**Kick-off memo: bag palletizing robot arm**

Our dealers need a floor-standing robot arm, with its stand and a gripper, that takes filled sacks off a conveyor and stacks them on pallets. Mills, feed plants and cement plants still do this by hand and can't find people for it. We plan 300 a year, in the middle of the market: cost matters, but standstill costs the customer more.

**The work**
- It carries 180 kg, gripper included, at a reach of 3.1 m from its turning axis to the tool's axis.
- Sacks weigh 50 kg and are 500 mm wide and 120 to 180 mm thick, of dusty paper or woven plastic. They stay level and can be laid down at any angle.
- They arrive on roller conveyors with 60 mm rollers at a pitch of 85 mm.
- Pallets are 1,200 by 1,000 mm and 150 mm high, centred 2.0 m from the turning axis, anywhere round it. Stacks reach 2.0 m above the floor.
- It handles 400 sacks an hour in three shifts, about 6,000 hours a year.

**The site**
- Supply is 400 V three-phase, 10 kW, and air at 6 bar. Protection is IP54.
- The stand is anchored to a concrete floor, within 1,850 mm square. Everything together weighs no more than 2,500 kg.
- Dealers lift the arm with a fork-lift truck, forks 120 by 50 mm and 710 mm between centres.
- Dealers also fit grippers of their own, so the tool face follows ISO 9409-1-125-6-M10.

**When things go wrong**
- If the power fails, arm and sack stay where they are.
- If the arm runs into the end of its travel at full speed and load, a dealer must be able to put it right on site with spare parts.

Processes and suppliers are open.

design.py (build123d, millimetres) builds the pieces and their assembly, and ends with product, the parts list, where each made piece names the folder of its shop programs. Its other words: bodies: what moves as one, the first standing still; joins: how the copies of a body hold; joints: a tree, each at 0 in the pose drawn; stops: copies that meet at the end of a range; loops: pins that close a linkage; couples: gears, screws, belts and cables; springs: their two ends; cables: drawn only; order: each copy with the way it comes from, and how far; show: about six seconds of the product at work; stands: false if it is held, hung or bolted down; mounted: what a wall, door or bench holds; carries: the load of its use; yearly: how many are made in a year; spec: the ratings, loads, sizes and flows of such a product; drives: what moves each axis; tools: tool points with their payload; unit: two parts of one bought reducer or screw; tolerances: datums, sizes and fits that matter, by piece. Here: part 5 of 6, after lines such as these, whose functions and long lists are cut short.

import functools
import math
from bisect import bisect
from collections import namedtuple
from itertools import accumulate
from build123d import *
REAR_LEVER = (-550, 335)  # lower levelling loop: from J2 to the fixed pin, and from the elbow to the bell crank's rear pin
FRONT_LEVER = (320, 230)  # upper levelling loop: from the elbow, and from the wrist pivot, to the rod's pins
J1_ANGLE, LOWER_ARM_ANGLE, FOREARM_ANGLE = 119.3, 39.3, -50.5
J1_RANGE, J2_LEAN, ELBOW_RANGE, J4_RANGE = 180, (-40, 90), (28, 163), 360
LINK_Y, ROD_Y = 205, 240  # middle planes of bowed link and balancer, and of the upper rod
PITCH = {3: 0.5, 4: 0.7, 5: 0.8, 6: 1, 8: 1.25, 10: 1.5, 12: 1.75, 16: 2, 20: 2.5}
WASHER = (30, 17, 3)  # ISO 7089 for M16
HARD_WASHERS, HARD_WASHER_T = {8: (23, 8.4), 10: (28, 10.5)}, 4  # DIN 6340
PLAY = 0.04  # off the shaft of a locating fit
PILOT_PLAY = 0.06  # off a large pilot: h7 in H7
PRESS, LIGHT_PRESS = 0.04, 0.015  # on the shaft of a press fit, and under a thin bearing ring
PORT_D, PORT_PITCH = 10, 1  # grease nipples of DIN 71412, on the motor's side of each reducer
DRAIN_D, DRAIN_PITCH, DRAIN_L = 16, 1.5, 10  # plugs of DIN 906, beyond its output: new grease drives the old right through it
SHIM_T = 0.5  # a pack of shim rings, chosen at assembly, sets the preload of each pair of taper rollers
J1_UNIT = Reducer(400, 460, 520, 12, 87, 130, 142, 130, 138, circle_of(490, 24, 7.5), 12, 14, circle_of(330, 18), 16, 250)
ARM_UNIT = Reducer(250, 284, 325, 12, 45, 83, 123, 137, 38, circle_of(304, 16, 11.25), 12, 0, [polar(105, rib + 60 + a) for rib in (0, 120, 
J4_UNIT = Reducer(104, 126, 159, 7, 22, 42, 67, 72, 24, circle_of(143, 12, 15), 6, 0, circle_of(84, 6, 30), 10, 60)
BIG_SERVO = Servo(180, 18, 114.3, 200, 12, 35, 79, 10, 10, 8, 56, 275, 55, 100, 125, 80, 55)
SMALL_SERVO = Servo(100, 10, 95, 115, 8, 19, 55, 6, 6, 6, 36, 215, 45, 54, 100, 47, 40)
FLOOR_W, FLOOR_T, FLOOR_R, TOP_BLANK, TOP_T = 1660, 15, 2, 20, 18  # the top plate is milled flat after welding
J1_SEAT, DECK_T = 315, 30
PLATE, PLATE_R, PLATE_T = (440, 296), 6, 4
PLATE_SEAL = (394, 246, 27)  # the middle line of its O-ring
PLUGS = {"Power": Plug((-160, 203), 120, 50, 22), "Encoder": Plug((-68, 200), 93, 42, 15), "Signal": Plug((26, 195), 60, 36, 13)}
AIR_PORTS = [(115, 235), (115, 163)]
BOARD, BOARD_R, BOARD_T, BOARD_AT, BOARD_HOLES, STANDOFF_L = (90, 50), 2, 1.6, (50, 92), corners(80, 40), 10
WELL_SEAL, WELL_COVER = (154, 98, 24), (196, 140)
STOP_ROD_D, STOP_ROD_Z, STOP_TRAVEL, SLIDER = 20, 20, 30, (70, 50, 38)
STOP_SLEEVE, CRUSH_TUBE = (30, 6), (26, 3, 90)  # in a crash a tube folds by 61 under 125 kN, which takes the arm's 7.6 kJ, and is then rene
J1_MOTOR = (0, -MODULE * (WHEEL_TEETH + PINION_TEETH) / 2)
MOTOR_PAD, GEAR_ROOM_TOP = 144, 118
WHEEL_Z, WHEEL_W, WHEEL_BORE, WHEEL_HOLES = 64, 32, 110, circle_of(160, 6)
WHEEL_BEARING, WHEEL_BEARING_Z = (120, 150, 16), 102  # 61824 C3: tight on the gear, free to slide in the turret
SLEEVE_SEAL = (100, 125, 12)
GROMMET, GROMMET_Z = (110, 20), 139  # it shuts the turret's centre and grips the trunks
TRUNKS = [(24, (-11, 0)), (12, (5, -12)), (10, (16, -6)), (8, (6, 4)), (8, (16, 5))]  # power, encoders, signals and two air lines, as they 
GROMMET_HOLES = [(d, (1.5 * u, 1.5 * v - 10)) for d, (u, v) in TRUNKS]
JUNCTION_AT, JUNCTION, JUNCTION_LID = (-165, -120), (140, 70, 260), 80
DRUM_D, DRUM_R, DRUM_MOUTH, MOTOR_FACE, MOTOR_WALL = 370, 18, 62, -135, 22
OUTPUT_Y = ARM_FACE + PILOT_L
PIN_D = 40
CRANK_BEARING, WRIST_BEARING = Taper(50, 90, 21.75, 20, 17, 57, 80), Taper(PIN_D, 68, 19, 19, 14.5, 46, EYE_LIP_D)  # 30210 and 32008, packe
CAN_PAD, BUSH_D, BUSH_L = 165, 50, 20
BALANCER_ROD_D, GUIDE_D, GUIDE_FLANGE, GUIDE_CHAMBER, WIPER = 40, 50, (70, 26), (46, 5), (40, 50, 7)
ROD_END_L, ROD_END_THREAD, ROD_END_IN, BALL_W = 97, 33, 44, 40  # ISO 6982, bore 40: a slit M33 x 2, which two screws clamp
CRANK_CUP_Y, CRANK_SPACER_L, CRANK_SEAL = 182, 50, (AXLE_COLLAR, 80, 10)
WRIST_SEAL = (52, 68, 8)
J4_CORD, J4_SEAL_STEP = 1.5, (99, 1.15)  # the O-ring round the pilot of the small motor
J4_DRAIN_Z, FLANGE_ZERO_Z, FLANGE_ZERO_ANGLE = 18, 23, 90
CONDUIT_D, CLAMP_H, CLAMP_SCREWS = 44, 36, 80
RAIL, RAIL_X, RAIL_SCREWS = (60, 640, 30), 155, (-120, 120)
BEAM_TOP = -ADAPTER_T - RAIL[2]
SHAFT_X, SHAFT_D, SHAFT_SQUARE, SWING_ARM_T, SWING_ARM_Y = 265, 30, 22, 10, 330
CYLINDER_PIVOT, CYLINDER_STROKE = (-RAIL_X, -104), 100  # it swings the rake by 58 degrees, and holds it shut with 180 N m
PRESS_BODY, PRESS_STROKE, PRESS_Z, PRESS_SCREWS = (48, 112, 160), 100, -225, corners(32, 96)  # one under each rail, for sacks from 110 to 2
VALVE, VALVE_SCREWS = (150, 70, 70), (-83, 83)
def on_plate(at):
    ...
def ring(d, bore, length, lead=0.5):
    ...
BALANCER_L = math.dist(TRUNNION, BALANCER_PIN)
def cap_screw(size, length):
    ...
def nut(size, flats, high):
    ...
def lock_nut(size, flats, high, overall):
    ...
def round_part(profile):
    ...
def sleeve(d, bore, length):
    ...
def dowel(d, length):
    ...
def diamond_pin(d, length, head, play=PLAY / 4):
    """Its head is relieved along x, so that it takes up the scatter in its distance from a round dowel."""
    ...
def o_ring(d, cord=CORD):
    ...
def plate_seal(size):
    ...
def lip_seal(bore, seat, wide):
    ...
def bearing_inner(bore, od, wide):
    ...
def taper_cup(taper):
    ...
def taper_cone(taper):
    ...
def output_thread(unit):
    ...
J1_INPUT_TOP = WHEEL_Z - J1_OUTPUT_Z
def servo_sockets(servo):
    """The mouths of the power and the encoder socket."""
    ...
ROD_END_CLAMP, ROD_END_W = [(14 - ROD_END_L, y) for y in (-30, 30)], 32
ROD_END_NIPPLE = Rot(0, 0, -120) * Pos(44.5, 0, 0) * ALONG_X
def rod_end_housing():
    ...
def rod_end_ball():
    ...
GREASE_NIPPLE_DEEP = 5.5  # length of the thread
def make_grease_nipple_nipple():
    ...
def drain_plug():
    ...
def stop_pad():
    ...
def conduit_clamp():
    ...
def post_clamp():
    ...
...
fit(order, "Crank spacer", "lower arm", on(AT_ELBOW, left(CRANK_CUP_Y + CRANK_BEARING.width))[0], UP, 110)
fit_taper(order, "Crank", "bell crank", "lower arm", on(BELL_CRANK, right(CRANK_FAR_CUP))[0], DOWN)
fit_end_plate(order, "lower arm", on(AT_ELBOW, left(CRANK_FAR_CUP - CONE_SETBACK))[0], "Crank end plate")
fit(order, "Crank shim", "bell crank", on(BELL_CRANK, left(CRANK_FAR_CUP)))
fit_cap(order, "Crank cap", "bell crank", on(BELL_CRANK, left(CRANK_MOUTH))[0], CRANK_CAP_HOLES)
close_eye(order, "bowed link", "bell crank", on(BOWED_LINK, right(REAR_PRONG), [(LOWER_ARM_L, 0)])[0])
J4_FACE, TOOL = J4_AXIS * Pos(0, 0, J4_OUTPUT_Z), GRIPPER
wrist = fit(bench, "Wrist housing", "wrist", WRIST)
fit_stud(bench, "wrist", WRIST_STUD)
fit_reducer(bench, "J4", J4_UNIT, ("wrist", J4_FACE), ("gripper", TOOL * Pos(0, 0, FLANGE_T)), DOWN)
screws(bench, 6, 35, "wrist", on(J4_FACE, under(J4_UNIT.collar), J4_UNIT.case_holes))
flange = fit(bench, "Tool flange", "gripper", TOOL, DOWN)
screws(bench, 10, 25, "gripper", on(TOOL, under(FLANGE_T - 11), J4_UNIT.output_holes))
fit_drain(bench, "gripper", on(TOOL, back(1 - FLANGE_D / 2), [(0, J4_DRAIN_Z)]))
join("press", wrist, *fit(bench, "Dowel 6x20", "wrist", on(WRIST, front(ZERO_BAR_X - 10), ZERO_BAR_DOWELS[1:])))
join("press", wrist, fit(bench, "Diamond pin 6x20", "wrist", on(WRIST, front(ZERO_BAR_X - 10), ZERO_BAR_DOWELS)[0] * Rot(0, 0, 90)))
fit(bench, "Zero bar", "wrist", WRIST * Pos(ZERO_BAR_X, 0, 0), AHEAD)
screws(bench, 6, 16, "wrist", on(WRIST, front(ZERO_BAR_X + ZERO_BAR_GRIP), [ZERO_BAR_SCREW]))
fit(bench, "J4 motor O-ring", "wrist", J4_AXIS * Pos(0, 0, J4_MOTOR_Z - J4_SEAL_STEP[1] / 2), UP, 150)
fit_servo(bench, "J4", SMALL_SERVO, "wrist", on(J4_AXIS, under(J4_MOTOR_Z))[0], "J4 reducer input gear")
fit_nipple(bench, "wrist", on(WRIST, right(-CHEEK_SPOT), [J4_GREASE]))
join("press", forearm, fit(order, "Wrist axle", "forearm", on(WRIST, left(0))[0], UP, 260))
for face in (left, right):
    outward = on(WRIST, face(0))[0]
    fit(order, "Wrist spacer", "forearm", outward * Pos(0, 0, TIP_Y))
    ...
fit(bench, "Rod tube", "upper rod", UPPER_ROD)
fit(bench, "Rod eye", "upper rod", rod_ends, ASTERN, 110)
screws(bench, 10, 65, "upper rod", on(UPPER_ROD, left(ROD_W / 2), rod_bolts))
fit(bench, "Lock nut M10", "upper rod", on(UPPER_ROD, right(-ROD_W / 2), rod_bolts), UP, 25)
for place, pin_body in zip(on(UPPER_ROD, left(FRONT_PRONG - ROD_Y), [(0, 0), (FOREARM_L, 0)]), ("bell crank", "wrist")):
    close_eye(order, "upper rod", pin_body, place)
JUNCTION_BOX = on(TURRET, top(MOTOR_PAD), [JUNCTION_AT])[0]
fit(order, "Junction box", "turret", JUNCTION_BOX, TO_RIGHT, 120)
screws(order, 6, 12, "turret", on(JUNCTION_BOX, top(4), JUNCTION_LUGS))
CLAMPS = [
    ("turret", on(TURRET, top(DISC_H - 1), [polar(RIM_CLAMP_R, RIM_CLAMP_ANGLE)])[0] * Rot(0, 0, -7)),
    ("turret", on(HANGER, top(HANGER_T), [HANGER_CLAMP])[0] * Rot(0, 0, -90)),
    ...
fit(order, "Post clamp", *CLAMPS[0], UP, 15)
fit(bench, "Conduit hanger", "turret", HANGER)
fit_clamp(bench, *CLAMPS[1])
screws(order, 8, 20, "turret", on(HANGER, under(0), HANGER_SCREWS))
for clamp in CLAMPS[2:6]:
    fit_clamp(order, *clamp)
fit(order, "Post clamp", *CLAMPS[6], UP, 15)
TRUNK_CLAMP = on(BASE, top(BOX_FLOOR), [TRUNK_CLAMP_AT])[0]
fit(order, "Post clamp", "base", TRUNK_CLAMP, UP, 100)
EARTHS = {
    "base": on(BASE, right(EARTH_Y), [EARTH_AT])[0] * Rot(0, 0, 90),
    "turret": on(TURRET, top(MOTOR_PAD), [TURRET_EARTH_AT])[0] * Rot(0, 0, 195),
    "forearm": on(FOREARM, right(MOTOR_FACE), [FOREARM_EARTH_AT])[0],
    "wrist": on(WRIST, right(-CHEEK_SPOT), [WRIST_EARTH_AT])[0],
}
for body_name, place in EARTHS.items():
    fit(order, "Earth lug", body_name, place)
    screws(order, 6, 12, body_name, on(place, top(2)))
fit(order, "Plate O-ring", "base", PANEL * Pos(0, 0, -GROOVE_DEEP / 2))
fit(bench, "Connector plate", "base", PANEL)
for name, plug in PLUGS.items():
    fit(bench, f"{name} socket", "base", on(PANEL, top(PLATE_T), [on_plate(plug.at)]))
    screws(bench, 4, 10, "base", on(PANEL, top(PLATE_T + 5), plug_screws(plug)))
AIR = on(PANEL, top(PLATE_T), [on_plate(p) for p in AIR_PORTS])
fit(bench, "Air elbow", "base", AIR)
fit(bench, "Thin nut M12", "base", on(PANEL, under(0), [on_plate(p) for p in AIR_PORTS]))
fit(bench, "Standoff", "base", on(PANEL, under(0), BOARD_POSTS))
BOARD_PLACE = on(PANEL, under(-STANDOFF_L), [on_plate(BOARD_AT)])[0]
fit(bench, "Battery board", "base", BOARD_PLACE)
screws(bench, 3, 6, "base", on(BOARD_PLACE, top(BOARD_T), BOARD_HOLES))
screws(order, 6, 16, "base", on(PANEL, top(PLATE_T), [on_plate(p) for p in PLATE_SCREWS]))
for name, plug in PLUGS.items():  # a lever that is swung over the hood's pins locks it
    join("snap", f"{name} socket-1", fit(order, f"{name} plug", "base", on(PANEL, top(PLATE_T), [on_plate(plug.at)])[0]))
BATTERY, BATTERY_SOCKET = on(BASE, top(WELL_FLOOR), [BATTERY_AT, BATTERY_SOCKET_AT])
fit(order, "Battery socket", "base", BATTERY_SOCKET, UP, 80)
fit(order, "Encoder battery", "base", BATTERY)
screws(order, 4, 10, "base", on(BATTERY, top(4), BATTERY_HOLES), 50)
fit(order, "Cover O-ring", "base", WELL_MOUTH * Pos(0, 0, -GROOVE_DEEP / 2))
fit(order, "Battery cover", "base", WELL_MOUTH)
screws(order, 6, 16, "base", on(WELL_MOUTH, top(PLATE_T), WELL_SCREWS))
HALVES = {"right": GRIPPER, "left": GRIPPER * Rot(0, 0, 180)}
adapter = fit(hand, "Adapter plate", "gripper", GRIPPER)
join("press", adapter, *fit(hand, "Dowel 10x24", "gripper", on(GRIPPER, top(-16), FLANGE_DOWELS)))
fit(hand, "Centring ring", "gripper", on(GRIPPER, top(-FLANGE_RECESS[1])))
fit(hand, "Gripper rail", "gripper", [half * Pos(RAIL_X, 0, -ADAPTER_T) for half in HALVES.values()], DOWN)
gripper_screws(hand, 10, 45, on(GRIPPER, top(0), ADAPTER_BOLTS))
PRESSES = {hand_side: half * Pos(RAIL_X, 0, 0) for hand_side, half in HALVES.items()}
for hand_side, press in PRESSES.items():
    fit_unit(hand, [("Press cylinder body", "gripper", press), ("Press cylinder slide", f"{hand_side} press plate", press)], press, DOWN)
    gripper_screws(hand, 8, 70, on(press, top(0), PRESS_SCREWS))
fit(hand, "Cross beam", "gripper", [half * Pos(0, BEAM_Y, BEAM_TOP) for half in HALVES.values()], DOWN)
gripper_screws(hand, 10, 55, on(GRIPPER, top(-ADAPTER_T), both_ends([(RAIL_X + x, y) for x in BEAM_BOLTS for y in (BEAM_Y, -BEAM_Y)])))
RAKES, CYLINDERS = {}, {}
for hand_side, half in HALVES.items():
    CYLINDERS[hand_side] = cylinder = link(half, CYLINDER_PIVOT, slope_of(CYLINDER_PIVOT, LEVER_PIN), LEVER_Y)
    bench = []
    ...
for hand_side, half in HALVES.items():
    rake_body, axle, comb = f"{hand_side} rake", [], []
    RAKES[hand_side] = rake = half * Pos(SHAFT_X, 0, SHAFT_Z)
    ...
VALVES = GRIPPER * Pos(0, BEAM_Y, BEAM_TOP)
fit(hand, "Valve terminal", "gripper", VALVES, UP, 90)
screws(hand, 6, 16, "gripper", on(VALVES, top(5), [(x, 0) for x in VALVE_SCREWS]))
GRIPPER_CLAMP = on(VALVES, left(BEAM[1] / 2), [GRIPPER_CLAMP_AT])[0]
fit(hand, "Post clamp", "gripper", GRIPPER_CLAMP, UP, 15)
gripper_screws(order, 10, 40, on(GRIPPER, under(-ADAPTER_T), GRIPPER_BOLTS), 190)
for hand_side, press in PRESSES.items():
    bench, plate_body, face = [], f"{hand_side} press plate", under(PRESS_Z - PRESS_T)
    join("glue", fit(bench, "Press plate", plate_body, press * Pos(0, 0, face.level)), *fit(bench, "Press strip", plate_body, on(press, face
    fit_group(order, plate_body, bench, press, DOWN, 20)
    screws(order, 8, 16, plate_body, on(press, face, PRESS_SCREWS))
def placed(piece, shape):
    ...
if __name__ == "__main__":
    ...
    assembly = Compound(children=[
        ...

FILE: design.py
        *placed("Centre gear bearing inner ring", bearing_inner(*WHEEL_BEARING)),  # Centre gear bearing inner ring
        *placed("Crank bearing cup", taper_cup(CRANK_BEARING)),  # Crank bearing cup
        *placed("Crank bearing cone", taper_cone(CRANK_BEARING)),  # Crank bearing cone
        *placed("Wrist bearing cup", taper_cup(WRIST_BEARING)),  # Wrist bearing cup
        *placed("Wrist bearing cone", taper_cone(WRIST_BEARING)),  # Wrist bearing cone
        *placed("Sleeve seal", lip_seal(*SLEEVE_SEAL)),  # Sleeve seal
        *placed("Crank seal", lip_seal(*CRANK_SEAL)),  # Crank seal
        *placed("Wrist seal", lip_seal(*WRIST_SEAL)),  # Wrist seal
        *placed("Rod wiper", lip_seal(*WIPER)),  # Rod wiper
        *placed("Rod end housing", rod_end_housing()),  # Rod end housing
        *placed("Rod end ball", rod_end_ball()),  # Rod end ball
        *placed("Floor anchor", round_part([(0, 0), (8, 0), (8, 90, -1), (0, 90)])),  # Floor anchor
        *placed("Washer M16", sleeve(*WASHER)),  # Washer M16
        *placed("Hard washer M8", sleeve(*HARD_WASHERS[8], HARD_WASHER_T)),  # Hard washer M8
        *placed("Hard washer M10", sleeve(*HARD_WASHERS[10], HARD_WASHER_T)),  # Hard washer M10
        *placed("Nut M16", nut(16, 24, 14.8)),  # Nut M16
        *placed("Nut M20", nut(20, 30, 18)),  # Nut M20
        *placed("Lock nut M10", lock_nut(10, 16, 8.4, 11.4)),  # Lock nut M10
        *placed("Lock nut M12", lock_nut(12, 18, 10.8, 14.4)),  # Lock nut M12
        *placed("Thin nut M12", nut(12, 18, 6)),  # Thin nut M12
        *placed("Set screw M6x6", set_screw()),  # Set screw M6x6
        *placed("Stop sleeve", sleeve(STOP_SLEEVE[0], STOP_ROD_D - 0.6, STOP_SLEEVE[1])),  # Stop sleeve
        *placed("Trunnion bush", ring(BUSH_D + PRESS, PIN_D + PLAY, BUSH_L)),  # Trunnion bush
        *placed("Crank shim", sleeve(CRANK_BEARING.od - 0.2, CRANK_BEARING.cup_seat, SHIM_T)),  # Crank shim
        *placed("Wrist shim", sleeve(WRIST_BEARING.od - 0.2, WRIST_BEARING.cup_seat, SHIM_T)),  # Wrist shim
        *placed("J4 motor O-ring", o_ring((SMALL_SERVO.pilot + J4_SEAL_STEP[0]) / 2, J4_CORD)),  # J4 motor O-ring
        *placed("Plate O-ring", plate_seal(PLATE_SEAL)),  # Plate O-ring
        *placed("Cover O-ring", plate_seal(WELL_SEAL)),  # Cover O-ring
        *placed("Earth lug", earth_lug()),  # Earth lug
        *placed("Stop pad", stop_pad()),  # Stop pad
        *placed("Grease nipple", make_grease_nipple_nipple()),  # Grease nipple
        *placed("Drain plug", drain_plug()),  # Drain plug
        *placed("Conduit clamp", conduit_clamp()),  # Conduit clamp
        *placed("Post clamp", post_clamp()),  # Post clamp
        *placed("Cable grommet", cable_grommet()),  # Cable grommet
        *placed("Junction box", junction_box()),  # Junction box
        *placed("Power socket", socket(PLUGS["Power"])),  # Power socket
        *placed("Power plug", hood(PLUGS["Power"])),  # Power plug
        *placed("Encoder socket", socket(PLUGS["Encoder"])),  # Encoder socket
        *placed("Encoder plug", hood(PLUGS["Encoder"])),  # Encoder plug
        *placed("Signal socket", socket(PLUGS["Signal"])),  # Signal socket
        *placed("Signal plug", hood(PLUGS["Signal"])),  # Signal plug
        *placed("Air elbow", air_elbow()),  # Air elbow
        *placed("Standoff", standoff()),  # Standoff
        *placed("Encoder battery", battery_pack()),  # Encoder battery
        *placed("Battery socket", battery_socket()),  # Battery socket
        *placed("Pillow block housing", pillow_housing()),  # Pillow block housing
        *placed("Pillow block insert", pillow_insert()),  # Pillow block insert
        *placed("Rake cylinder barrel", cylinder_barrel()),  # Rake cylinder barrel
        *placed("Rake cylinder rod", cylinder_rod()),  # Rake cylinder rod
        *placed("Cylinder foot", cylinder_foot()),  # Cylinder foot
        *placed("Clevis screw", shoulder_screw()),  # Clevis screw
        *placed("Press cylinder body", press_body()),  # Press cylinder body
        *placed("Press cylinder slide", press_slide()),  # Press cylinder slide
        *placed("Press strip", press_strip()),  # Press strip
        *placed("Valve terminal", valve_terminal()),  # Valve terminal
        *placed("Dowel 16x40", dowel(16, 40)),  # Dowel 16x40
        *placed("Dowel 12x30", dowel(12, 30)),  # Dowel 12x30
        *placed("Diamond pin 16x40", diamond_pin(16, 40, 40 - TOP_T, PILOT_PLAY)),  # Diamond pin 16x40
        *placed("Diamond pin 12x30", diamond_pin(12, 30, 14)),  # Diamond pin 12x30
        *placed("Diamond pin 6x20", diamond_pin(6, 20, 10)),  # Diamond pin 6x20
        *placed("Dowel 10x24", dowel(10, 24)),  # Dowel 10x24
        *placed("Dowel 6x20", dowel(6, 20)),  # Dowel 6x20
        *placed("Screw M3x6, thread lock", cap_screw(3, 6)),  # Screw M3x6, thread lock
        *placed("Screw M4x10, thread lock", cap_screw(4, 10)),  # Screw M4x10, thread lock
        *placed("Screw M5x16, thread lock", cap_screw(5, 16)),  # Screw M5x16, thread lock
        *placed("Screw M6x12, thread lock", cap_screw(6, 12)),  # Screw M6x12, thread lock
        *placed("Screw M6x16, thread lock", cap_screw(6, 16)),  # Screw M6x16, thread lock
        *placed("Screw M6x35", cap_screw(6, 35)),  # Screw M6x35
        *placed("Screw M6x100", cap_screw(6, 100)),  # Screw M6x100

        *placed("Screw M8x16, thread lock", cap_screw(8, 16)),  # Screw M8x16, thread lock
        *placed("Screw M8x20, thread lock", cap_screw(8, 20)),  # Screw M8x20, thread lock
        *placed("Screw M8x25, thread lock", cap_screw(8, 25)),  # Screw M8x25, thread lock
        *placed("Screw M8x35", cap_screw(8, 35)),  # Screw M8x35
        *placed("Screw M8x70, thread lock", cap_screw(8, 70)),  # Screw M8x70, thread lock
        *placed("Screw M10x25, thread lock", cap_screw(10, 25)),  # Screw M10x25, thread lock
        *placed("Screw M10x30, thread lock", cap_screw(10, 30)),  # Screw M10x30, thread lock
        *placed("Screw M10x40", cap_screw(10, 40)),  # Screw M10x40
        *placed("Screw M10x40, thread lock", cap_screw(10, 40)),  # Screw M10x40, thread lock
        *placed("Screw M10x45, thread lock", cap_screw(10, 45)),  # Screw M10x45, thread lock
        *placed("Screw M10x55, thread lock", cap_screw(10, 55)),  # Screw M10x55, thread lock
        *placed("Screw M10x65", cap_screw(10, 65)),  # Screw M10x65
        *placed("Screw M10x130", cap_screw(10, 130)),  # Screw M10x130
        *placed("Screw M12x40", cap_screw(12, 40)),  # Screw M12x40
        *placed("Screw M12x50", cap_screw(12, 50)),  # Screw M12x50
        *placed("Screw M12x60", cap_screw(12, 60)),  # Screw M12x60
        *placed("Screw M16x50, thread lock", cap_screw(16, 50)),  # Screw M16x50, thread lock
        *placed("Screw M16x60", cap_screw(16, 60)),  # Screw M16x60
        *placed("Screw M16x75", cap_screw(16, 75)),  # Screw M16x75
        *placed("Screw M20x50, thread lock", cap_screw(20, 50)),  # Screw M20x50, thread lock
        *placed("Screw M20x70", cap_screw(20, 70)),  # Screw M20x70
    ])


# ================================================================ the product
ORANGE, WHITE, BLACK, GREY = "#f08c14 paint", "#dcdce2 paint", "#1e1e22 paint", "#8e9094 paint"
J1_REDUCER = "hollow cycloidal reducer RV-500C, ratio 37.34, 4900 N m, with main bearings for 34300 N m"
ARM_REDUCER = "cycloidal reducer RV-500N, ratio 159, 4900 N m, with main bearings for 11000 N m"
J4_REDUCER = "cycloidal reducer RV-42N, ratio 81, 412 N m, with main bearings for 1660 N m"
ROD_END_TYPE = "rod end ISO 6982, bore 40, with slit female thread M33 x 2"
LARGE_MOTOR = "AC servo motor, frame 180, 400 V 5.5 kW, 35 N m, peak 88 N m, 3000 rpm, with shaft oil seal, thermal protector, absolute encoder and 24 V brake 72 N m"
SMALL_MOTOR = "AC servo motor, frame 100, 400 V 2 kW, 6.4 N m, peak 19 N m, 5000 rpm, with shaft oil seal, thermal protector, absolute encoder and 24 V brake 8 N m"


def thread(male, d, start, end, pitch=None):
    return {"male": male, "d": d, "pitch": pitch or PITCH[d], "from": list(start), "to": list(end)}


def tapped_holes(points, d, z0, z1):
    return [thread(False, d, (*p, z0), (*p, z1)) for p in points]


def output_threads(unit):
    return tapped_holes(unit.output_holes, unit.output_screw, 0, output_thread(unit))


def shaft_thread(servo):
    return tapped_holes(ORIGIN, servo.shaft_screw, servo.shaft_l, servo.shaft_l - 2.8 * servo.shaft_screw)


def bought(name, material=None, finish=None, grams=None, threads=None):
    return {key: value for key, value in zip(("bought", "material", "finish", "grams", "threads"), (name, material, finish, grams, threads)) if value}


pieces = {
    "Floor strip": {"folder": "floor_strip", "material": "mild steel S235", "finish": WHITE},
    "Leg": {"folder": "leg", "material": "mild steel S235", "finish": WHITE},
    "Bottom rail": {"folder": "bottom_rail", "material": "mild steel S235", "finish": WHITE},
    "Top rail": {"folder": "top_rail", "material": "mild steel S235", "finish": WHITE},
    "Brace": {"folder": "brace", "material": "mild steel S235", "finish": WHITE},
    "Gusset": {"folder": "gusset", "material": "mild steel S235", "finish": WHITE},
    "Top plate": {"folder": "top_plate", "material": "mild steel S235", "finish": WHITE},
    "Base": {"folder": "base", "material": "ductile iron", "finish": BLACK},
    "Connector plate": {"folder": "connector_plate", "material": "mild steel S235", "finish": BLACK},
    "Battery cover": {"folder": "battery_cover", "material": "mild steel S235", "finish": BLACK},
    "Battery board": {"folder": "battery_board", "material": "FR4", "finish": "green plastic"},
    "Cable sleeve": {"folder": "cable_sleeve", "material": "steel C45", "finish": "blackened steel"},
    "Stop block": {"folder": "stop_block", "material": "steel C45", "finish": "blackened steel"},
    "Stop rod": {"folder": "stop_rod", "material": "alloy steel 42CrMo4", "finish": "blackened steel"},
    "Crush tube": {"folder": "crush_tube", "material": "structural steel S355", "finish": "blackened steel"},
    "Stop slider": {"folder": "stop_slider", "material": "steel C45", "finish": "blackened steel"},
    "Stop dog": {"folder": "stop_dog", "material": "steel C45", "finish": "blackened steel"},
    "Turret": {"folder": "turret", "material": "ductile iron", "finish": ORANGE},
    "Centre gear": {"folder": "centre_gear", "material": "case-hardening steel 16MnCr5", "finish": "steel"},
    "J1 pinion": {"folder": "pinion", "material": "case-hardening steel 16MnCr5", "finish": "steel"},
    "Arch": {"folder": "arch", "material": "ductile iron", "finish": ORANGE},
    "Balancer can": {"folder": "balancer_can", "material": "ductile iron", "finish": ORANGE},
    "Balancer head": {"folder": "balancer_head", "material": "steel C45", "finish": ORANGE},
    "Guide bush": {"folder": "guide_bush", "material": "phosphor bronze", "finish": "bronze"},
    "Balancer rod": {"folder": "balancer_rod", "material": "alloy steel 42CrMo4", "finish": "chrome", "threads": [thread(True, ROD_END_THREAD, (0, 0, ROD_END_IN), (0, 0, 5), 2)]},
    "Spring plate": {"folder": "spring_plate", "material": "steel C45", "finish": "blackened steel"},
    "Outer spring": {"folder": "outer_spring", "material": "spring steel", "finish": "blackened steel"},
    "Middle spring": {"folder": "middle_spring", "material": "spring steel", "finish": "blackened steel"},
    "Inner spring": {"folder": "inner_spring", "material": "spring steel", "finish": "blackened steel"},
    "Trunnion pin": {"folder": "trunnion_pin", "material": "alloy steel 42CrMo4", "finish": ORANGE},
    "Fork pin": {"folder": "fork_pin", "material": "alloy steel 42CrMo4", "finish": ORANGE},
    "Balancer pin": {"folder": "balancer_pin", "material": "alloy steel 42CrMo4", "finish": ORANGE},
    "Fork bush": {"folder": "fork_bush", "material": "steel C45", "finish": "blackened steel"},
    "Lower arm": {"folder": "lower_arm", "material": "aluminium A356", "finish": ORANGE},
    "Core cover": {"folder": "core_cover", "material": "aluminium 5052-H32", "finish": ORANGE},
    "Crush cup": {"folder": "crush_cup", "material": "aluminium 6063-T6", "finish": "aluminium"},
    "Forearm": {"folder": "forearm", "material": "aluminium A356", "finish": ORANGE},
    "Bell crank": {"folder": "bell_crank", "material": "aluminium A356", "finish": ORANGE},
    "Bowed link": {"folder": "bowed_link", "material": "aluminium A356", "finish": ORANGE},
    "Rod eye": {"folder": "rod_eye", "material": "aluminium A356", "finish": ORANGE},
    "Rod tube": {"folder": "rod_tube", "material": "aluminium 6063-T6", "finish": ORANGE},
    "Wrist housing": {"folder": "wrist_housing", "material": "aluminium A356", "finish": ORANGE},
    "Stud": {"folder": "stud", "material": "alloy steel 42CrMo4", "finish": "blackened steel"},
    "End plate": {"folder": "end_plate", "material": "steel C45", "finish": "zinc steel"},
    "Crank end plate": {"folder": "crank_end_plate", "material": "steel C45", "finish": "zinc steel"},
    "Small end plate": {"folder": "small_end_plate", "material": "steel C45", "finish": "zinc steel"},
    "Bearing cap": {"folder": "bearing_cap", "material": "steel C45", "finish": ORANGE},
    "Open bearing cap": {"folder": "open_bearing_cap", "material": "steel C45", "finish": ORANGE},
    "Crank cap": {"folder": "crank_cap", "material": "steel C45", "finish": ORANGE},
    "Crank axle": {"folder": "crank_axle", "material": "alloy steel 42CrMo4", "finish": "blackened steel"},
    "Crank spacer": {"folder": "crank_spacer", "material": "steel C45", "finish": "blackened steel"},
    "Wrist axle": {"folder": "wrist_axle", "material": "alloy steel 42CrMo4", "finish": "blackened steel"},
    "Wrist spacer": {"folder": "wrist_spacer", "material": "steel C45", "finish": "blackened steel"},
    "Tool flange": {"folder": "tool_flange", "material": "steel C45", "finish": "blackened steel"},
    "Conduit hanger": {"folder": "conduit_hanger", "material": "mild steel S235", "finish": BLACK},
    "Adapter plate": {"folder": "adapter_plate", "material": "aluminium 5052-H32", "finish": "aluminium"},
    "Centring ring": {"folder": "centring_ring", "material": "steel C45", "finish": "blackened steel"},
    "Gripper rail": {"folder": "gripper_rail", "material": "aluminium 6061-T6", "finish": "aluminium"},
    "Cross beam": {"folder": "cross_beam", "material": "aluminium 6061-T6", "finish": "aluminium"},
    "Rake shaft": {"folder": "rake_shaft", "material": "structural steel S355", "finish": GREY},
    "Rake lever": {"folder": "rake_lever", "material": "mild steel S235", "finish": GREY},
    "Swing arm": {"folder": "swing_arm", "material": "mild steel S235", "finish": "#d02a48 paint"},
    "Rake bar": {"folder": "rake_bar", "material": "mild steel S235", "finish": BLACK},
    "Tine": {"folder": "tine", "material": "structural steel S355", "finish": BLACK},
    "Press plate": {"folder": "press_plate", "material": "aluminium 5052-H32", "finish": "aluminium"},
    "Zero bar": {"folder": "zero_bar", "material": "steel C45", "finish": "blackened steel"},
    "J1 reducer case": bought(J1_REDUCER, "steel", "blackened steel", 52000),
    "J1 reducer output": bought(J1_REDUCER, "steel", "steel", 82000, output_threads(J1_UNIT)),
    "J1 reducer main bearing": bought(J1_REDUCER, "bearing steel 100Cr6", "ground steel", 8000),
    "J1 reducer O-ring": bought(J1_REDUCER, "rubber NBR", "black rubber", 12),
    "J1 reducer face O-ring": bought(J1_REDUCER, "rubber NBR", "black rubber", 5),
    "Arm reducer case": bought(ARM_REDUCER, "steel", "blackened steel", 17000),
    "Arm reducer output": bought(ARM_REDUCER, "steel", "steel", 34000, output_threads(ARM_UNIT)),
    "Arm reducer main bearing": bought(ARM_REDUCER, "bearing steel 100Cr6", "ground steel", 2400),
    "Arm reducer O-ring": bought(ARM_REDUCER, "rubber NBR", "black rubber", 8),
    "Arm reducer face O-ring": bought(ARM_REDUCER, "rubber NBR", "black rubber", 5),
    "J4 reducer case": bought(J4_REDUCER, "steel", ORANGE, 2300),
    "J4 reducer output": bought(J4_REDUCER, "steel", "steel", 3400, output_threads(J4_UNIT)),
    "J4 reducer main bearing": bought(J4_REDUCER, "bearing steel 100Cr6", "ground steel", 250),
    "J4 reducer O-ring": bought(J4_REDUCER, "rubber NBR", "black rubber", 3),
    "J4 reducer face O-ring": bought(J4_REDUCER, "rubber NBR", "black rubber", 2),
    "J1 reducer input": bought(J1_REDUCER, "steel", "steel", 4000, tapped_holes(WHEEL_HOLES, 8, J1_INPUT_TOP, J1_INPUT_TOP - 15)),
    "Arm reducer input gear": bought(ARM_REDUCER, "steel", "steel", 1900),
    "J4 reducer input gear": bought(J4_REDUCER, "steel", "steel", 500),
    "Large servo housing": bought(LARGE_MOTOR, "aluminium", "#26282b paint", 7500),
    "Large servo stator": bought(LARGE_MOTOR, "copper and iron", "copper", 10500),
    "Large servo brake": bought(LARGE_MOTOR, "steel", "blackened steel", 4200),
    "Large servo encoder": bought(LARGE_MOTOR, "plastic", "black plastic", 300),
    "Large servo rotor": bought(LARGE_MOTOR, "steel", "steel", 8200, shaft_thread(BIG_SERVO)),
    "Large servo bearing": bought(LARGE_MOTOR, "bearing steel 100Cr6", "ground steel", 370),
    "Large servo shaft seal": bought(LARGE_MOTOR, "rubber FKM", "black rubber", 15),
    "Large shaft key": bought("parallel key DIN 6885 A 10x8x56", "steel", "steel", 34),
    "Small servo housing": bought(SMALL_MOTOR, "aluminium", "#26282b paint", 1500),
    "Small servo stator": bought(SMALL_MOTOR, "copper and iron", "copper", 2600),
    "Small servo brake": bought(SMALL_MOTOR, "steel", "blackened steel", 900),
    "Small servo encoder": bought(SMALL_MOTOR, "plastic", "black plastic", 200),
    "Small servo rotor": bought(SMALL_MOTOR, "steel", "steel", 1900, shaft_thread(SMALL_SERVO)),
    "Small servo bearing": bought(SMALL_MOTOR, "bearing steel 100Cr6", "ground steel", 100),
    "Small servo shaft seal": bought(SMALL_MOTOR, "rubber FKM", "black rubber", 10),
    "Small shaft key": bought("parallel key DIN 6885 A 6x6x36", "steel", "steel", 10),
    "Large servo O-ring": bought(LARGE_MOTOR, "rubber NBR", "black rubber", 3),
    "Eye bearing outer ring": bought("sealed double-row cylindrical roller bearing NNF 5008, 40 x 68 x 38", "bearing steel 100Cr6", "ground steel", 250),
    "Eye bearing inner ring": bought("sealed double-row cylindrical roller bearing NNF 5008, 40 x 68 x 38", "bearing steel 100Cr6", "ground steel", 290),
    "Centre gear bearing outer ring": bought("ball bearing 61824 C3, 120 x 150 x 16", "bearing steel 100Cr6", "ground steel", 260),
    "Centre gear bearing inner ring": bought("ball bearing 61824 C3, 120 x 150 x 16", "bearing steel 100Cr6", "ground steel", 280),
    "Crank bearing cup": bought("taper roller bearing 30210, 50 x 90 x 21.75", "bearing steel 100Cr6", "ground steel", 178),
    "Crank bearing cone": bought("taper roller bearing 30210, 50 x 90 x 21.75", "bearing steel 100Cr6", "ground steel", 362),
    "Wrist bearing cup": bought("taper roller bearing 32008, 40 x 68 x 19", "bearing steel 100Cr6", "ground steel", 95),
    "Wrist bearing cone": bought("taper roller bearing 32008, 40 x 68 x 19", "bearing steel 100Cr6", "ground steel", 180),
    "Sleeve seal": bought("shaft seal DIN 3760 100 x 125 x 12", "rubber NBR", "black rubber", 70),
    "Crank seal": bought("shaft seal DIN 3760 62 x 80 x 10", "rubber NBR", "black rubber", 30),
    "Wrist seal": bought("shaft seal DIN 3760 52 x 68 x 8", "rubber NBR", "black rubber", 18),
    "Rod wiper": bought("rod wiper seal 40 x 50 x 7, in a steel case", "rubber NBR", "black rubber", 12),
    "Rod end housing": bought(ROD_END_TYPE, "steel", "zinc steel", 1600, [
        thread(False, ROD_END_THREAD, (-ROD_END_L, 0, 0), (ROD_END_IN + 2 - ROD_END_L, 0, 0), 2), thread(False, PORT_D, point(ROD_END_NIPPLE), point(ROD_END_NIPPLE, z=-7), PORT_PITCH),
        *tapped_holes(ROD_END_CLAMP, 10, -1, 3 - ROD_END_W / 2)]),
    "Rod end ball": bought(ROD_END_TYPE, "bearing steel 100Cr6", "ground steel", 205),
    "Floor anchor": bought("wedge anchor M16, the part above the floor", "steel", "zinc steel", 140, [thread(True, 16, (0, 0, 90), (0, 0, 10))]),  # its nut draws the wedge up in the concrete
    "Washer M16": bought("ISO7089 M16"),
    "Hard washer M8": bought("hardened washer DIN 6340, 8.4 x 23 x 4", "steel", "blackened steel", 11),
    "Hard washer M10": bought("hardened washer DIN 6340, 10.5 x 28 x 4", "steel", "blackened steel", 17),
    "Nut M16": bought("ISO4032 M16"),
    "Nut M20": bought("ISO4032 M20"),
    "Lock nut M10": bought("ISO7040 M10"),
    "Lock nut M12": bought("ISO7040 M12"),
    "Thin nut M12": bought("ISO4035 M12"),
    "Set screw M6x6": bought("ISO4026 M6x6"),
    "Stop sleeve": bought("polyurethane buffer ring 30 x 6 for a 20 mm rod, 95 Shore A", "TPU", "black rubber", 3),
    "Trunnion bush": bought("bronze bush with graphite plugs 40 x 50 x 20", "bronze", "bronze", 110),
    "Crank shim": bought("bearing shim ring 80 x 90 x 0.5", "steel", "steel", 5),
    "Wrist shim": bought("bearing shim ring 61 x 68 x 0.5", "steel", "steel", 3),
    "J4 motor O-ring": bought("O-ring 95 x 1.5", "rubber NBR", "black rubber", 1),
    "Plate O-ring": bought("O-ring 390 x 3", "rubber NBR", "black rubber", 11),
    "Cover O-ring": bought("O-ring 144 x 3", "rubber NBR", "black rubber", 4),
    "Earth lug": bought("bare ring terminal 10 mm2, M6", "copper", "tin", 4),
    "Stop pad": bought("self-adhesive polyurethane buffer pad 50 x 50 x 3, 90 Shore A", "TPU", "black rubber", 9),
    "Grease nipple": bought("grease nipple M10x1, DIN 71412 A, straight", "zinc steel", "zinc steel", 6.1, [thread(True, PORT_D, (0, 0, -GREASE_NIPPLE_DEEP), (0, 0, 0), PORT_PITCH)]),
    "Drain plug": bought("taper screw plug DIN 906 M16x1.5, steel, hexagon socket 8", "mild steel S235", "zinc steel", 13, [thread(True, DRAIN_D, (0, 0, 0), (0, 0, -DRAIN_L), DRAIN_PITCH)]),
    "Conduit clamp": bought("conduit clamp for 44 mm corrugated conduit", "PA6", "black plastic", 60),
    "Post clamp": bought("conduit holder for 44 mm corrugated conduit, stud M10", "PA6", "black plastic", 55, [thread(True, 10, (0, 0, 0), (0, 0, -11))]),
    "Cable grommet": bought("split cable grommet 110 x 20 with five holes", "rubber EPDM", "black rubber", 205),
    "Junction box": bought("junction box 140 x 70 x 260, IP65, with glands, keyed sockets, and terminal rails for power and signals on the two sides of a screen", "aluminium", ORANGE, 2600),
    "Power socket": bought("heavy-duty connector 24B, modular, 500 V, 12 poles 40 A, 12 poles 10 A and earth, bulkhead socket with locking lever", "aluminium", GREY, 390),
    "Power plug": bought("heavy-duty connector 24B, modular, 500 V, 12 poles 40 A, 12 poles 10 A and earth, hood with plug insert and gland", "aluminium", GREY, 480),
    "Encoder socket": bought("heavy-duty connector 16B, 40 poles 50 V 10 A, bulkhead socket with locking lever", "aluminium", GREY, 240),
    "Encoder plug": bought("heavy-duty connector 16B, 40 poles 50 V 10 A, hood with plug insert and gland", "aluminium", GREY, 310),
    "Signal socket": bought("heavy-duty connector 6B, 24 poles 50 V 10 A, bulkhead socket with locking lever", "aluminium", GREY, 170),
    "Signal plug": bought("heavy-duty connector 6B, 24 poles 50 V 10 A, hood with plug insert and gland", "aluminium", GREY, 230),
    "Air elbow": bought("bulkhead push-in elbow M12 for 8 mm tube", "brass", "nickel", 45, [thread(True, 12, (0, 0, 0), (0, 0, -18))]),
    "Standoff": bought("hexagon standoff M3 x 10, male and female", "brass", "brass", 2, [thread(True, 3, (0, 0, 0), (0, 0, -PLATE_T)), thread(False, 3, (0, 0, STANDOFF_L), (0, 0, STANDOFF_L - 7))]),
    "Encoder battery": bought("lithium thionyl chloride encoder back-up pack 3.6 V 7.2 Ah with plug lead", "plastic", "blue plastic", 90),
    "Battery socket": bought("keyed panel socket, 2 poles 60 V 4 A, IP67, thread M16 x 1.5, with plug lead", "brass", "nickel", 25, [thread(True, 16, (0, 0, 0), (0, 0, -BATTERY_SOCKET_IN), 1.5)]),
    "Pillow block housing": bought("pillow block UCP206", "cast iron", GREY, 990),
    "Pillow block insert": bought("pillow block UCP206", "bearing steel 100Cr6", "ground steel", 310, [thread(False, 6, (0, PILLOW_SCREW_Y, PILLOW_RING_R), (0, PILLOW_SCREW_Y, SHAFT_D / 2))]),
    "Rake cylinder barrel": bought("air cylinder ISO 15552, bore 63, stroke 100, 1870 N at 6 bar, with front end lock for 1870 N, rear eye, rod clevis and two reed switches", "aluminium", "aluminium", 2100),
    "Rake cylinder rod": bought("air cylinder ISO 15552, bore 63, stroke 100, 1870 N at 6 bar, with front end lock for 1870 N, rear eye, rod clevis and two reed switches", "steel", "chrome", 1250),
    "Cylinder foot": bought("clevis foot for a 63 mm air cylinder", "aluminium", "aluminium", 300),
    "Clevis screw": bought("shoulder screw ISO 7379 16 x 35, M12", "steel", "blackened steel", 105, [thread(True, 12, (0, 0, -FORK_W), (0, 0, -FORK_W - 18))]),
    "Press cylinder body": bought("guided air cylinder, bore 32, stroke 100, 483 N at 6 bar, with reed switch", "aluminium", "aluminium", 1800, tapped_holes(PRESS_SCREWS, 8, BEAM_TOP, BEAM_TOP - 18)),
    "Press cylinder slide": bought("guided air cylinder, bore 32, stroke 100, 483 N at 6 bar, with reed switch", "steel", "steel", 1500, tapped_holes(PRESS_SCREWS, 8, PRESS_Z, PRESS_Z + 12)),
    "Press strip": bought("self-adhesive anti-slip rubber strip 40 x 10, 400 long", "rubber NBR", "black rubber", 190),
    "Valve terminal": bought("valve terminal, three bistable 5/2 solenoid valves 24 V 1.5 W, with non-return inlet, exhaust throttles and pressure switch", "aluminium", "#1f78c8 plastic", 1100),
    "Dowel 16x40": bought("ISO2338 16x40"),
    "Dowel 12x30": bought("ISO2338 12x30"),
    "Diamond pin 16x40": bought("hardened and ground locating dowel with a diamond head, 16 p6 x 40, head 15.94", "steel", "steel", 53),
    "Diamond pin 12x30": bought("hardened and ground locating dowel with a diamond head, 12 p6 x 30", "steel", "steel", 22),
    "Diamond pin 6x20": bought("hardened and ground locating dowel with a diamond head, 6 p6 x 20", "steel", "steel", 4),
    "Dowel 10x24": bought("ISO2338 10x24"),
    "Dowel 6x20": bought("ISO2338 6x20"),
    **{name: bought("ISO4762 " + name.split()[1].rstrip(",")) for name in places if name.startswith("Screw M")},
}


def hinge(name, parent, child, frame, axis=TO_LEFT, **more):
    return {"name": name, "type": "hinge", "on": parent, "moves": child, "at": point(frame), "axis": heading(frame, axis), **more}


def slide(name, parent, child, frame, axis, **more):
    return {**hinge(name, parent, child, frame, axis, **more), "type": "slide"}


def pin(one, other, frame):
    return {"between": [one, other], "at": point(frame), "axis": heading(frame, TO_LEFT)}


# The controller also keeps the forearm from 22 degrees above to 113 below the horizontal, and the gripper off forearm, turret,
# pedestal and floor; these limits depend on two axes at once, and stand here only as "after"
J1_TURNED, ELBOW_OPEN, J4_TURNED = J1_ANGLE - 90, 180 - LOWER_ARM_ANGLE + FOREARM_ANGLE, FLANGE_ZERO_ANGLE - J1_ANGLE

joints = [
    hinge("J1", "base", "turret", TURRET, UP, range=[-J1_RANGE - J1_TURNED, J1_RANGE - J1_TURNED]),
    hinge("J2", "turret", "lower arm", AT_SHOULDER * Pos(0, OUTPUT_Y, 0), range=[lean - 90 + LOWER_ARM_ANGLE for lean in J2_LEAN], after={"J3": ELBOW_OPEN - 70}),
    hinge("J3", "lower arm", "forearm", FOREARM * Pos(0, OUTPUT_Y, 0), range=[ELBOW_OPEN - ELBOW_RANGE[1], ELBOW_OPEN - ELBOW_RANGE[0] - 1], after={"J2": 0}),  # in the last degree the gripper would touch the pedestal here
    hinge("wrist pivot", "forearm", "wrist", WRIST),
    hinge("J4", "wrist", "gripper", J4_FACE, UP, range=[-J4_RANGE - J4_TURNED, J4_RANGE - J4_TURNED]),
    hinge("bell crank pivot", "lower arm", "bell crank", BELL_CRANK * Pos(0, ROD_Y, 0)),
    hinge("bowed link pivot", "turret", "bowed link", BOWED_LINK * Pos(0, LINK_Y, 0)),
    hinge("upper rod pivot", "bell crank", "upper rod", UPPER_ROD),
    hinge("trunnion", "turret", "balancer", BALANCER),
    slide("balancer stroke", "balancer", "balancer rod", BALANCER, AHEAD),
    slide("J1 stop", "base", "stop slider", STOP * Pos(0, 0, STOP_ROD_Z), AHEAD, range=[-STOP_TRAVEL, STOP_TRAVEL]),
    hinge("centre gear", "turret", "centre gear", TURRET * Pos(0, 0, WHEEL_Z), UP),
    hinge("J1 rotor", "turret", "J1 rotor", TURRET * Pos(*J1_MOTOR, MOTOR_PAD), UP),
    hinge("J2 rotor", "turret", "J2 rotor", AT_SHOULDER * Pos(0, MOTOR_FACE, 0)),
    hinge("J3 rotor", "forearm", "J3 rotor", FOREARM * Pos(0, MOTOR_FACE, 0)),
    hinge("J4 rotor", "wrist", "J4 rotor", J4_AXIS, UP),
]
loops = [
    pin("bowed link", "bell crank", link(BELL_CRANK, REAR_LEVER, 0, LINK_Y)),
    pin("upper rod", "wrist", link(WRIST, FRONT_LEVER, 0, ROD_Y)),
    pin("balancer rod", "lower arm", BALANCER * Pos(BALANCER_L, 0, 0)),  # a ball joint, which swings in one plane only
]
for hand_side in HALVES:
    joints += [
        hinge(f"{hand_side} cylinder pivot", "gripper", f"{hand_side} barrel", CYLINDERS[hand_side]),
        slide(f"{hand_side} cylinder", f"{hand_side} barrel", f"{hand_side} piston", CYLINDERS[hand_side], ASTERN, range=[0, CYLINDER_STROKE]),
        hinge(f"{hand_side} rake pivot", "gripper", f"{hand_side} rake", RAKES[hand_side]),
        slide(f"{hand_side} press", "gripper", f"{hand_side} press plate", PRESSES[hand_side] * Pos(0, 0, PRESS_Z), DOWN, range=[0, PRESS_STROKE]),
    ]
    loops.append(pin(f"{hand_side} piston", f"{hand_side} rake", CYLINDERS[hand_side] * Pos(CYLINDER_L, 0, 0)))


# ================================================================ cables and hoses
# The cabinet is left out; it holds the 32 A breaker, the four servo drives (17 A rated and 42 A peak for J1 to J3, 7 and 19 A for
# J4), the fused 24 V outputs, and the two contactors by which its stop buttons cut the 400 V and drop the brakes. Its cables
# come up from a floor duct.
#   400 V, 3 x 17 + 7 A drives -> power plug -> junction box -> each motor's power socket, in cores of 4 mm2 for 90 C, which
#                       bear 19 A each with twelve in one trunk (J4: 1.5 mm2)
#   earth               power plug -> a lug in the base; -> junction box -> lugs on turret, forearm and wrist, and each motor's frame
#   24 V, 4 x 1.5 A     brake outputs -> a pair in each motor's power cable
#   5 V, 4 x 0.2 A      drives' encoder inputs -> encoder plug -> junction box -> each motor's encoder socket
#   3.6 V, 0.3 mA       pack in its well -> keyed socket -> battery board -> a pair in each encoder cable
#   24 V, 0.5 A         inputs and outputs -> signal plug -> valve terminal, its pressure switch and the cylinders' reed switches
#   air, 6 bar          lower elbow -> junction box -> valve terminal -> rake and press cylinders; the upper elbow's line is a spare,
#                       plugged in the junction box. Without current the valves stay as they are, and the rakes stay shut.
# From the junction box, the leads of forearm, wrist and gripper run inside the conduit, which branches at the forearm's first clamp.
def run(body_name, frame, *stations):
    """Points of a cable in a frame; a station is (x, y, z, direction)."""
    return [[body_name, point(frame, *station[:3]), heading(frame, station[3])] for station in stations]


def cable(d, *runs, finish="black rubber"):
    return {"d": d, "finish": finish, "through": [station for part in runs for station in part]}


def through_clamp(k):
    return run(*CLAMPS[k], (0, 0, CLAMP_H, TO_LEFT))


def at_entry(entry, way=UP):
    """A cable's end on the junction box; UP leaves it."""
    return run("turret", on(JUNCTION_BOX, entry.face, [entry.at])[0], (0, 0, ENTRY_L, way))


def into_motor(axis, k):
    """The end of a motor's power (0) or encoder (1) cable."""
    servo, body_name, frame = motors[axis]
    return run(body_name, frame, (*servo_sockets(servo)[k], TO_RIGHT))


FLOOR, AIR_D, EARTH_D, MOTOR_CABLES, SMALL_MOTOR_CABLES = Location(), 8, 5, (14, 9), (10, 9)
SOCKET_BACK, CONDUIT_END = PLATE_T - 20, 25
cables = []
for plug, sag, duct in zip(PLUGS.values(), (-175, -105, -85), (-250, -215, -185)):
    x, y = on_plate(plug.at)
    cables.append(cable(plug.cable, run("base", PANEL, (x, y - plug.length / 2 - GLAND_L, PLATE_T + GLAND_Z, TO_RIGHT)), run("base", FLOOR, ((2 * x + sag) / 3, -617, 640, ((sag - x) / 500, 0, -1)), (sag, -550, 330, (-0.25, 0.35, -1)), (duct, -250, plug.cable / 2, (-0.3, 1, -0.1)))))
cables.append(cable(AIR_D, run("base", AIR[1], (24, 0, 21, AHEAD)), run("base", FLOOR, (170, -590, 845, DOWN), (68, -612, 660, (-0.5, 0, -1)), (-65, -560, 340, (-0.3, 0.35, -1)), (-160, -250, AIR_D / 2, (-0.3, 1, -0.1)))))
cables.append(cable(AIR_D, run("base", AIR[0], (24, 0, 21, AHEAD)), run("base", FLOOR, (186, -602, 905, DOWN), (84, -612, 660, (-0.5, 0, -1)), (-52, -560, 340, (-0.3, 0.35, -1)), (-150, -250, AIR_D / 2, (-0.3, 1, -0.1)))))

# The trunks hang from the turret's grommet through the sleeve, and lie in a loose turn in the base, which opens and closes with J1:
# 1.6 m of each is free between grommet and clamp, and twists by 115 degrees a metre at most
TRUNK_STARTS = [plug.at for plug in PLUGS.values()] + AIR_PORTS[::-1]
TRUNK_TURN = [
    BASE * Pos(*at) * Rot(0, 0, way) * Rot(0, 90 - climb, 0) * Rot(0, 0, roll)
    for at, way, climb, roll in (((-175, 0, 40), 90, 0, -80), ((0, 175, 40), 0, 0, -65), ((175, 10, 45), -90, 5, -50), ((62, -88, 95), -200, 25, -30))]
for n, (start, (d, (u, v)), (_, hole), entry) in enumerate(zip(TRUNK_STARTS, TRUNKS, GROMMET_HOLES, TRUNK_ENTRIES)):
    x, y = plus(JUNCTION_AT, entry.at)
    beside_motor = (hole[0] - 36, v - 58)
    cables.append(cable(
        d, run("base", PANEL, (*on_plate(start), SOCKET_BACK if d > AIR_D else PLATE_T - 18, DOWN)), run("base", TRUNK_CLAMP, (u, 0, CLAMP_H - v, (0, 1, -0.1))),
        *[run("base", station, (u, v, 0, UP)) for station in TRUNK_TURN], run("base", BASE * Rot(0, 0, J1_ANGLE), (u, v, J1_SEAT - DECK_T - 10, UP)),
        run("turret", TURRET, (*hole, GROMMET_Z + GROMMET[1] / 2, UP), (*beside_motor, 300, (-0.25, -0.12, 1)), (beside_motor[0] - 16, v - 59, 430, (-0.15, -0.05, 1))),
        run("turret", TURRET, ((x + beside_motor[0] - 24) / 2, (y + v - 68) / 2, (500, 470, 485, 475, 490)[n], (x - beside_motor[0], y - v + 62, 0))), at_entry(entry, DOWN),
        finish="black rubber" if d > AIR_D else "blue plastic"))
for k, d in enumerate(MOTOR_CABLES):
    cables.append(cable(d, at_entry(MOTOR_ENTRIES["J1"][k]), run("turret", TURRET, (-50, -278 - 14 * k, 235, (1, 0, 0.3)), (150, -285 - 14 * k, 305 + 55 * k, (1, 0.2, 0.45)), (190, -220, 360 + 58 * k, (-0.25, 0.9, 0.45))), into_motor("J1", k)))
    cables.append(cable(d, at_entry(MOTOR_ENTRIES["J2"][k]), run("turret", TURRET, (-20, -315 - 18 * k, 180, AHEAD), (290, -370 - 60 * k, 215 + 20 * k, AHEAD)), into_motor("J2", k)))
    cables.append(cable(d, run(*CLAMPS[4], (0, -CONDUIT_END, CLAMP_H - 7 + 14 * k, (0.8, -1, 0))), run("forearm", FOREARM, (300, -185 - 16 * k, -110, (-1, -0.2, -0.8)), (100, -310 - 50 * k, -240, (-0.8, -0.6, 0))), into_motor("J3", k)))
for k, d in enumerate(SMALL_MOTOR_CABLES):
    cables.append(cable(d, run(*CLAMPS[6], (-8, CONDUIT_END, CLAMP_H + 8 - 16 * k, TO_LEFT)), run("wrist", WRIST, (228 - 12 * k, -150 + 15 * k, 135 + 55 * k, UP)), into_motor("J4", k)))
cables.append(cable(
    CONDUIT_D, run("turret", JUNCTION_BOX * CONDUIT_ELBOW, (0, 0, ENTRY_L, UP)), run("turret", TURRET, (-292, 5, 146, (0.08, 1, -0.28))), through_clamp(0),
    run("turret", TURRET, (-240, 225, 124, (0.2, 1, 0.18))), through_clamp(1), run("turret", TURRET, (376, 420, 210, (1, -0.1, 0.5))), through_clamp(2), through_clamp(3),
    run("bell crank", BELL_CRANK, (90, 390, -70, (1, 0, 0.6)), (232, 385, 180, UP), (232, 185, 380, (0.1, -1, 0)), (272, -125, 160, (0.05, -0.3, -1))), run(*CLAMPS[4], (0, -CONDUIT_END, CLAMP_H, TO_LEFT)), finish="black plastic"))

# Beside the wrist pivot the conduit swings out in a service loop, 790 long between clamps that are 505 apart at most. With the
# forearm from 22 degrees above to 113 below the horizontal, it bends no tighter than R135.
cables.append(cable(
    CONDUIT_D, run(*CLAMPS[4], (0, -CONDUIT_END, CLAMP_H, TO_LEFT)), through_clamp(5), run("forearm", FOREARM, (1127, -162, -64, (0.55, -0.4, -0.7)), (1233, -253, -123, (0.85, -0.55, 0))),
    run("wrist", WRIST, (-10, -284, -119, (1, 0.15, -0.35)), (130, -208, -116, (0.65, 0.7, 0.4))), through_clamp(6), run(*CLAMPS[6], (0, CONDUIT_END, CLAMP_H, TO_LEFT)), finish="black plastic"))

# The gripper's lead and hose go on in a bow of conduit, 1.8 m long, whose clamps stand on the same side with J4 at zero. Towards
# either end of J4's range it lays itself loosely round the wrist's neck, no tighter than R150, and never comes taut
cables.append(cable(
    CONDUIT_D, run(*CLAMPS[6], (0, CONDUIT_END, CLAMP_H, TO_LEFT)), run("wrist", WRIST, (420, -140, 320, (0.7, 0.35, 0.5))),
    run("gripper", GRIPPER, (-35, 540, 610, (0.4, 0.9, 0.05)), (190, 730, 450, (0.8, -0.05, -0.85)), (300, 525, 220, (-0.15, -0.9, -0.35))),
    run("gripper", GRIPPER_CLAMP, (0, 0, CLAMP_H, TO_LEFT), (0, CONDUIT_END, CLAMP_H, TO_LEFT)), finish="black plastic"))
for k, finish in enumerate(("black rubber", "blue plastic")):
    cables.append(cable(
        AIR_D, run("gripper", GRIPPER_CLAMP, (0, CONDUIT_END, CLAMP_H - 8 + 16 * k, TO_LEFT), (-45, 66, CLAMP_H - 8 + 16 * k, ASTERN), (-94, 8, CLAMP_H - 14 + 16 * k, (-0.2, -1, -0.3))),
        run("gripper", VALVES, (VALVE[0] / 2, 20 - 16 * k, 20 + 18 * k, ASTERN)), finish=finish))
VALVE_FACE, PORT_FACE = -VALVE[1] / 2, CYLINDER_W / 2
CYLINDER_PORTS = ((AIR_D, BORE_FROM - CYLINDER_CAP / 2, PORT_FACE), (4, 140, PORT_FACE - 1.5), (AIR_D, BORE_TO + CYLINDER_CAP / 2, PORT_FACE))  # hose, reed switches' lead and hose
for n, (d, x, z) in enumerate(CYLINDER_PORTS):
    cables.append(cable(d, run("gripper", VALVES, ((-66, -18, 66)[n], VALVE_FACE + 4, 60, TO_RIGHT)), run("right barrel", CYLINDERS["right"], (x, 0, z, DOWN))))
    way, down = (1, 1, -1)[n], RAIL_X - x
    cables.append(cable(
        d, run("gripper", VALVES, ((50, 36, -50)[n], VALVE_FACE + 4, 60, TO_RIGHT)), run("gripper", GRIPPER, (way * (110 - 10 * n), 10, 12, TO_RIGHT), (down + 4 * way, -158, 14, (-0.3 * way, -1, -0.1))),
        run("left barrel", CYLINDERS["left"], (x, 0, z, DOWN))))
    for way in (1, -1):
        cables.append(cable(
            d, run("gripper", VALVES, (way * (52 - 11 * n), VALVE_FACE, 20, TO_RIGHT)),
            run("gripper", GRIPPER, (way * (52 - 11 * n), 160, BEAM_TOP + 20, TO_RIGHT), (way * (RAIL_X - PRESS_BODY[0] / 2), 0, BEAM_TOP - 20 - 60 * n, (way, 0, 0)))))
POWER_AT = on_plate(PLUGS["Power"].at)
EARTH_LEADS = {
    "base": run("base", PANEL, (POWER_AT[0], POWER_AT[1] - 30, SOCKET_BACK, DOWN), (POWER_AT[0] - 6, POWER_AT[1] - 60, -44, (-0.1, -1, 0.1))),
    "turret": at_entry(EARTH_ENTRY) + run("turret", TURRET, (-292, -168, 204, DOWN)),
    "forearm": run(*CLAMPS[4], (0, -CONDUIT_END, CLAMP_H, TO_RIGHT)) + run("forearm", FOREARM, (320, -160, 20, ASTERN)),
    "wrist": run(*CLAMPS[6], (0, CONDUIT_END, CLAMP_H - 14, TO_LEFT)) + run("wrist", WRIST, (240, -118, 54, (0, 0.3, 1))),
}
cables += [cable(EARTH_D, lead, run(body_name, EARTHS[body_name], (20.5, 0, 3.4, ASTERN)), finish="green plastic") for body_name, lead in EARTH_LEADS.items()]
BOARD_PLUG_H, BOARD_INLET, BOARD_OUTLETS = BOARD_T + 7, (-28, 10), [(-22 + 15 * axis, -14) for axis in range(4)]
cables.append(cable(3, run("base", BATTERY, (30, -18, 24, AHEAD), (62, -8, 38, (0.3, 1, 0.3))), run("base", BATTERY_SOCKET, (0, 0, BATTERY_SOCKET_H, DOWN)), finish="red plastic"))
cables.append(cable(3, run("base", BATTERY_SOCKET, (0, 0, -BATTERY_SOCKET_IN, DOWN)), run("base", BOARD_PLACE, (BOARD_INLET[0] + 45, BOARD_INLET[1] - 35, 45, (-1, 0.8, -0.3)), (*BOARD_INLET, BOARD_PLUG_H, DOWN)), finish="red plastic"))
for n, at in enumerate(BOARD_OUTLETS):
    x, y = on_plate(PLUGS["Encoder"].at)
    cables.append(cable(3, run("base", BOARD_PLACE, (*at, BOARD_PLUG_H, UP)), run("base", PANEL, (-15 + 8 * n, -25, -62, (-1, 0.8, 0)), (x - 9 + 6 * n, y - 24, SOCKET_BACK, UP)), finish="red plastic"))
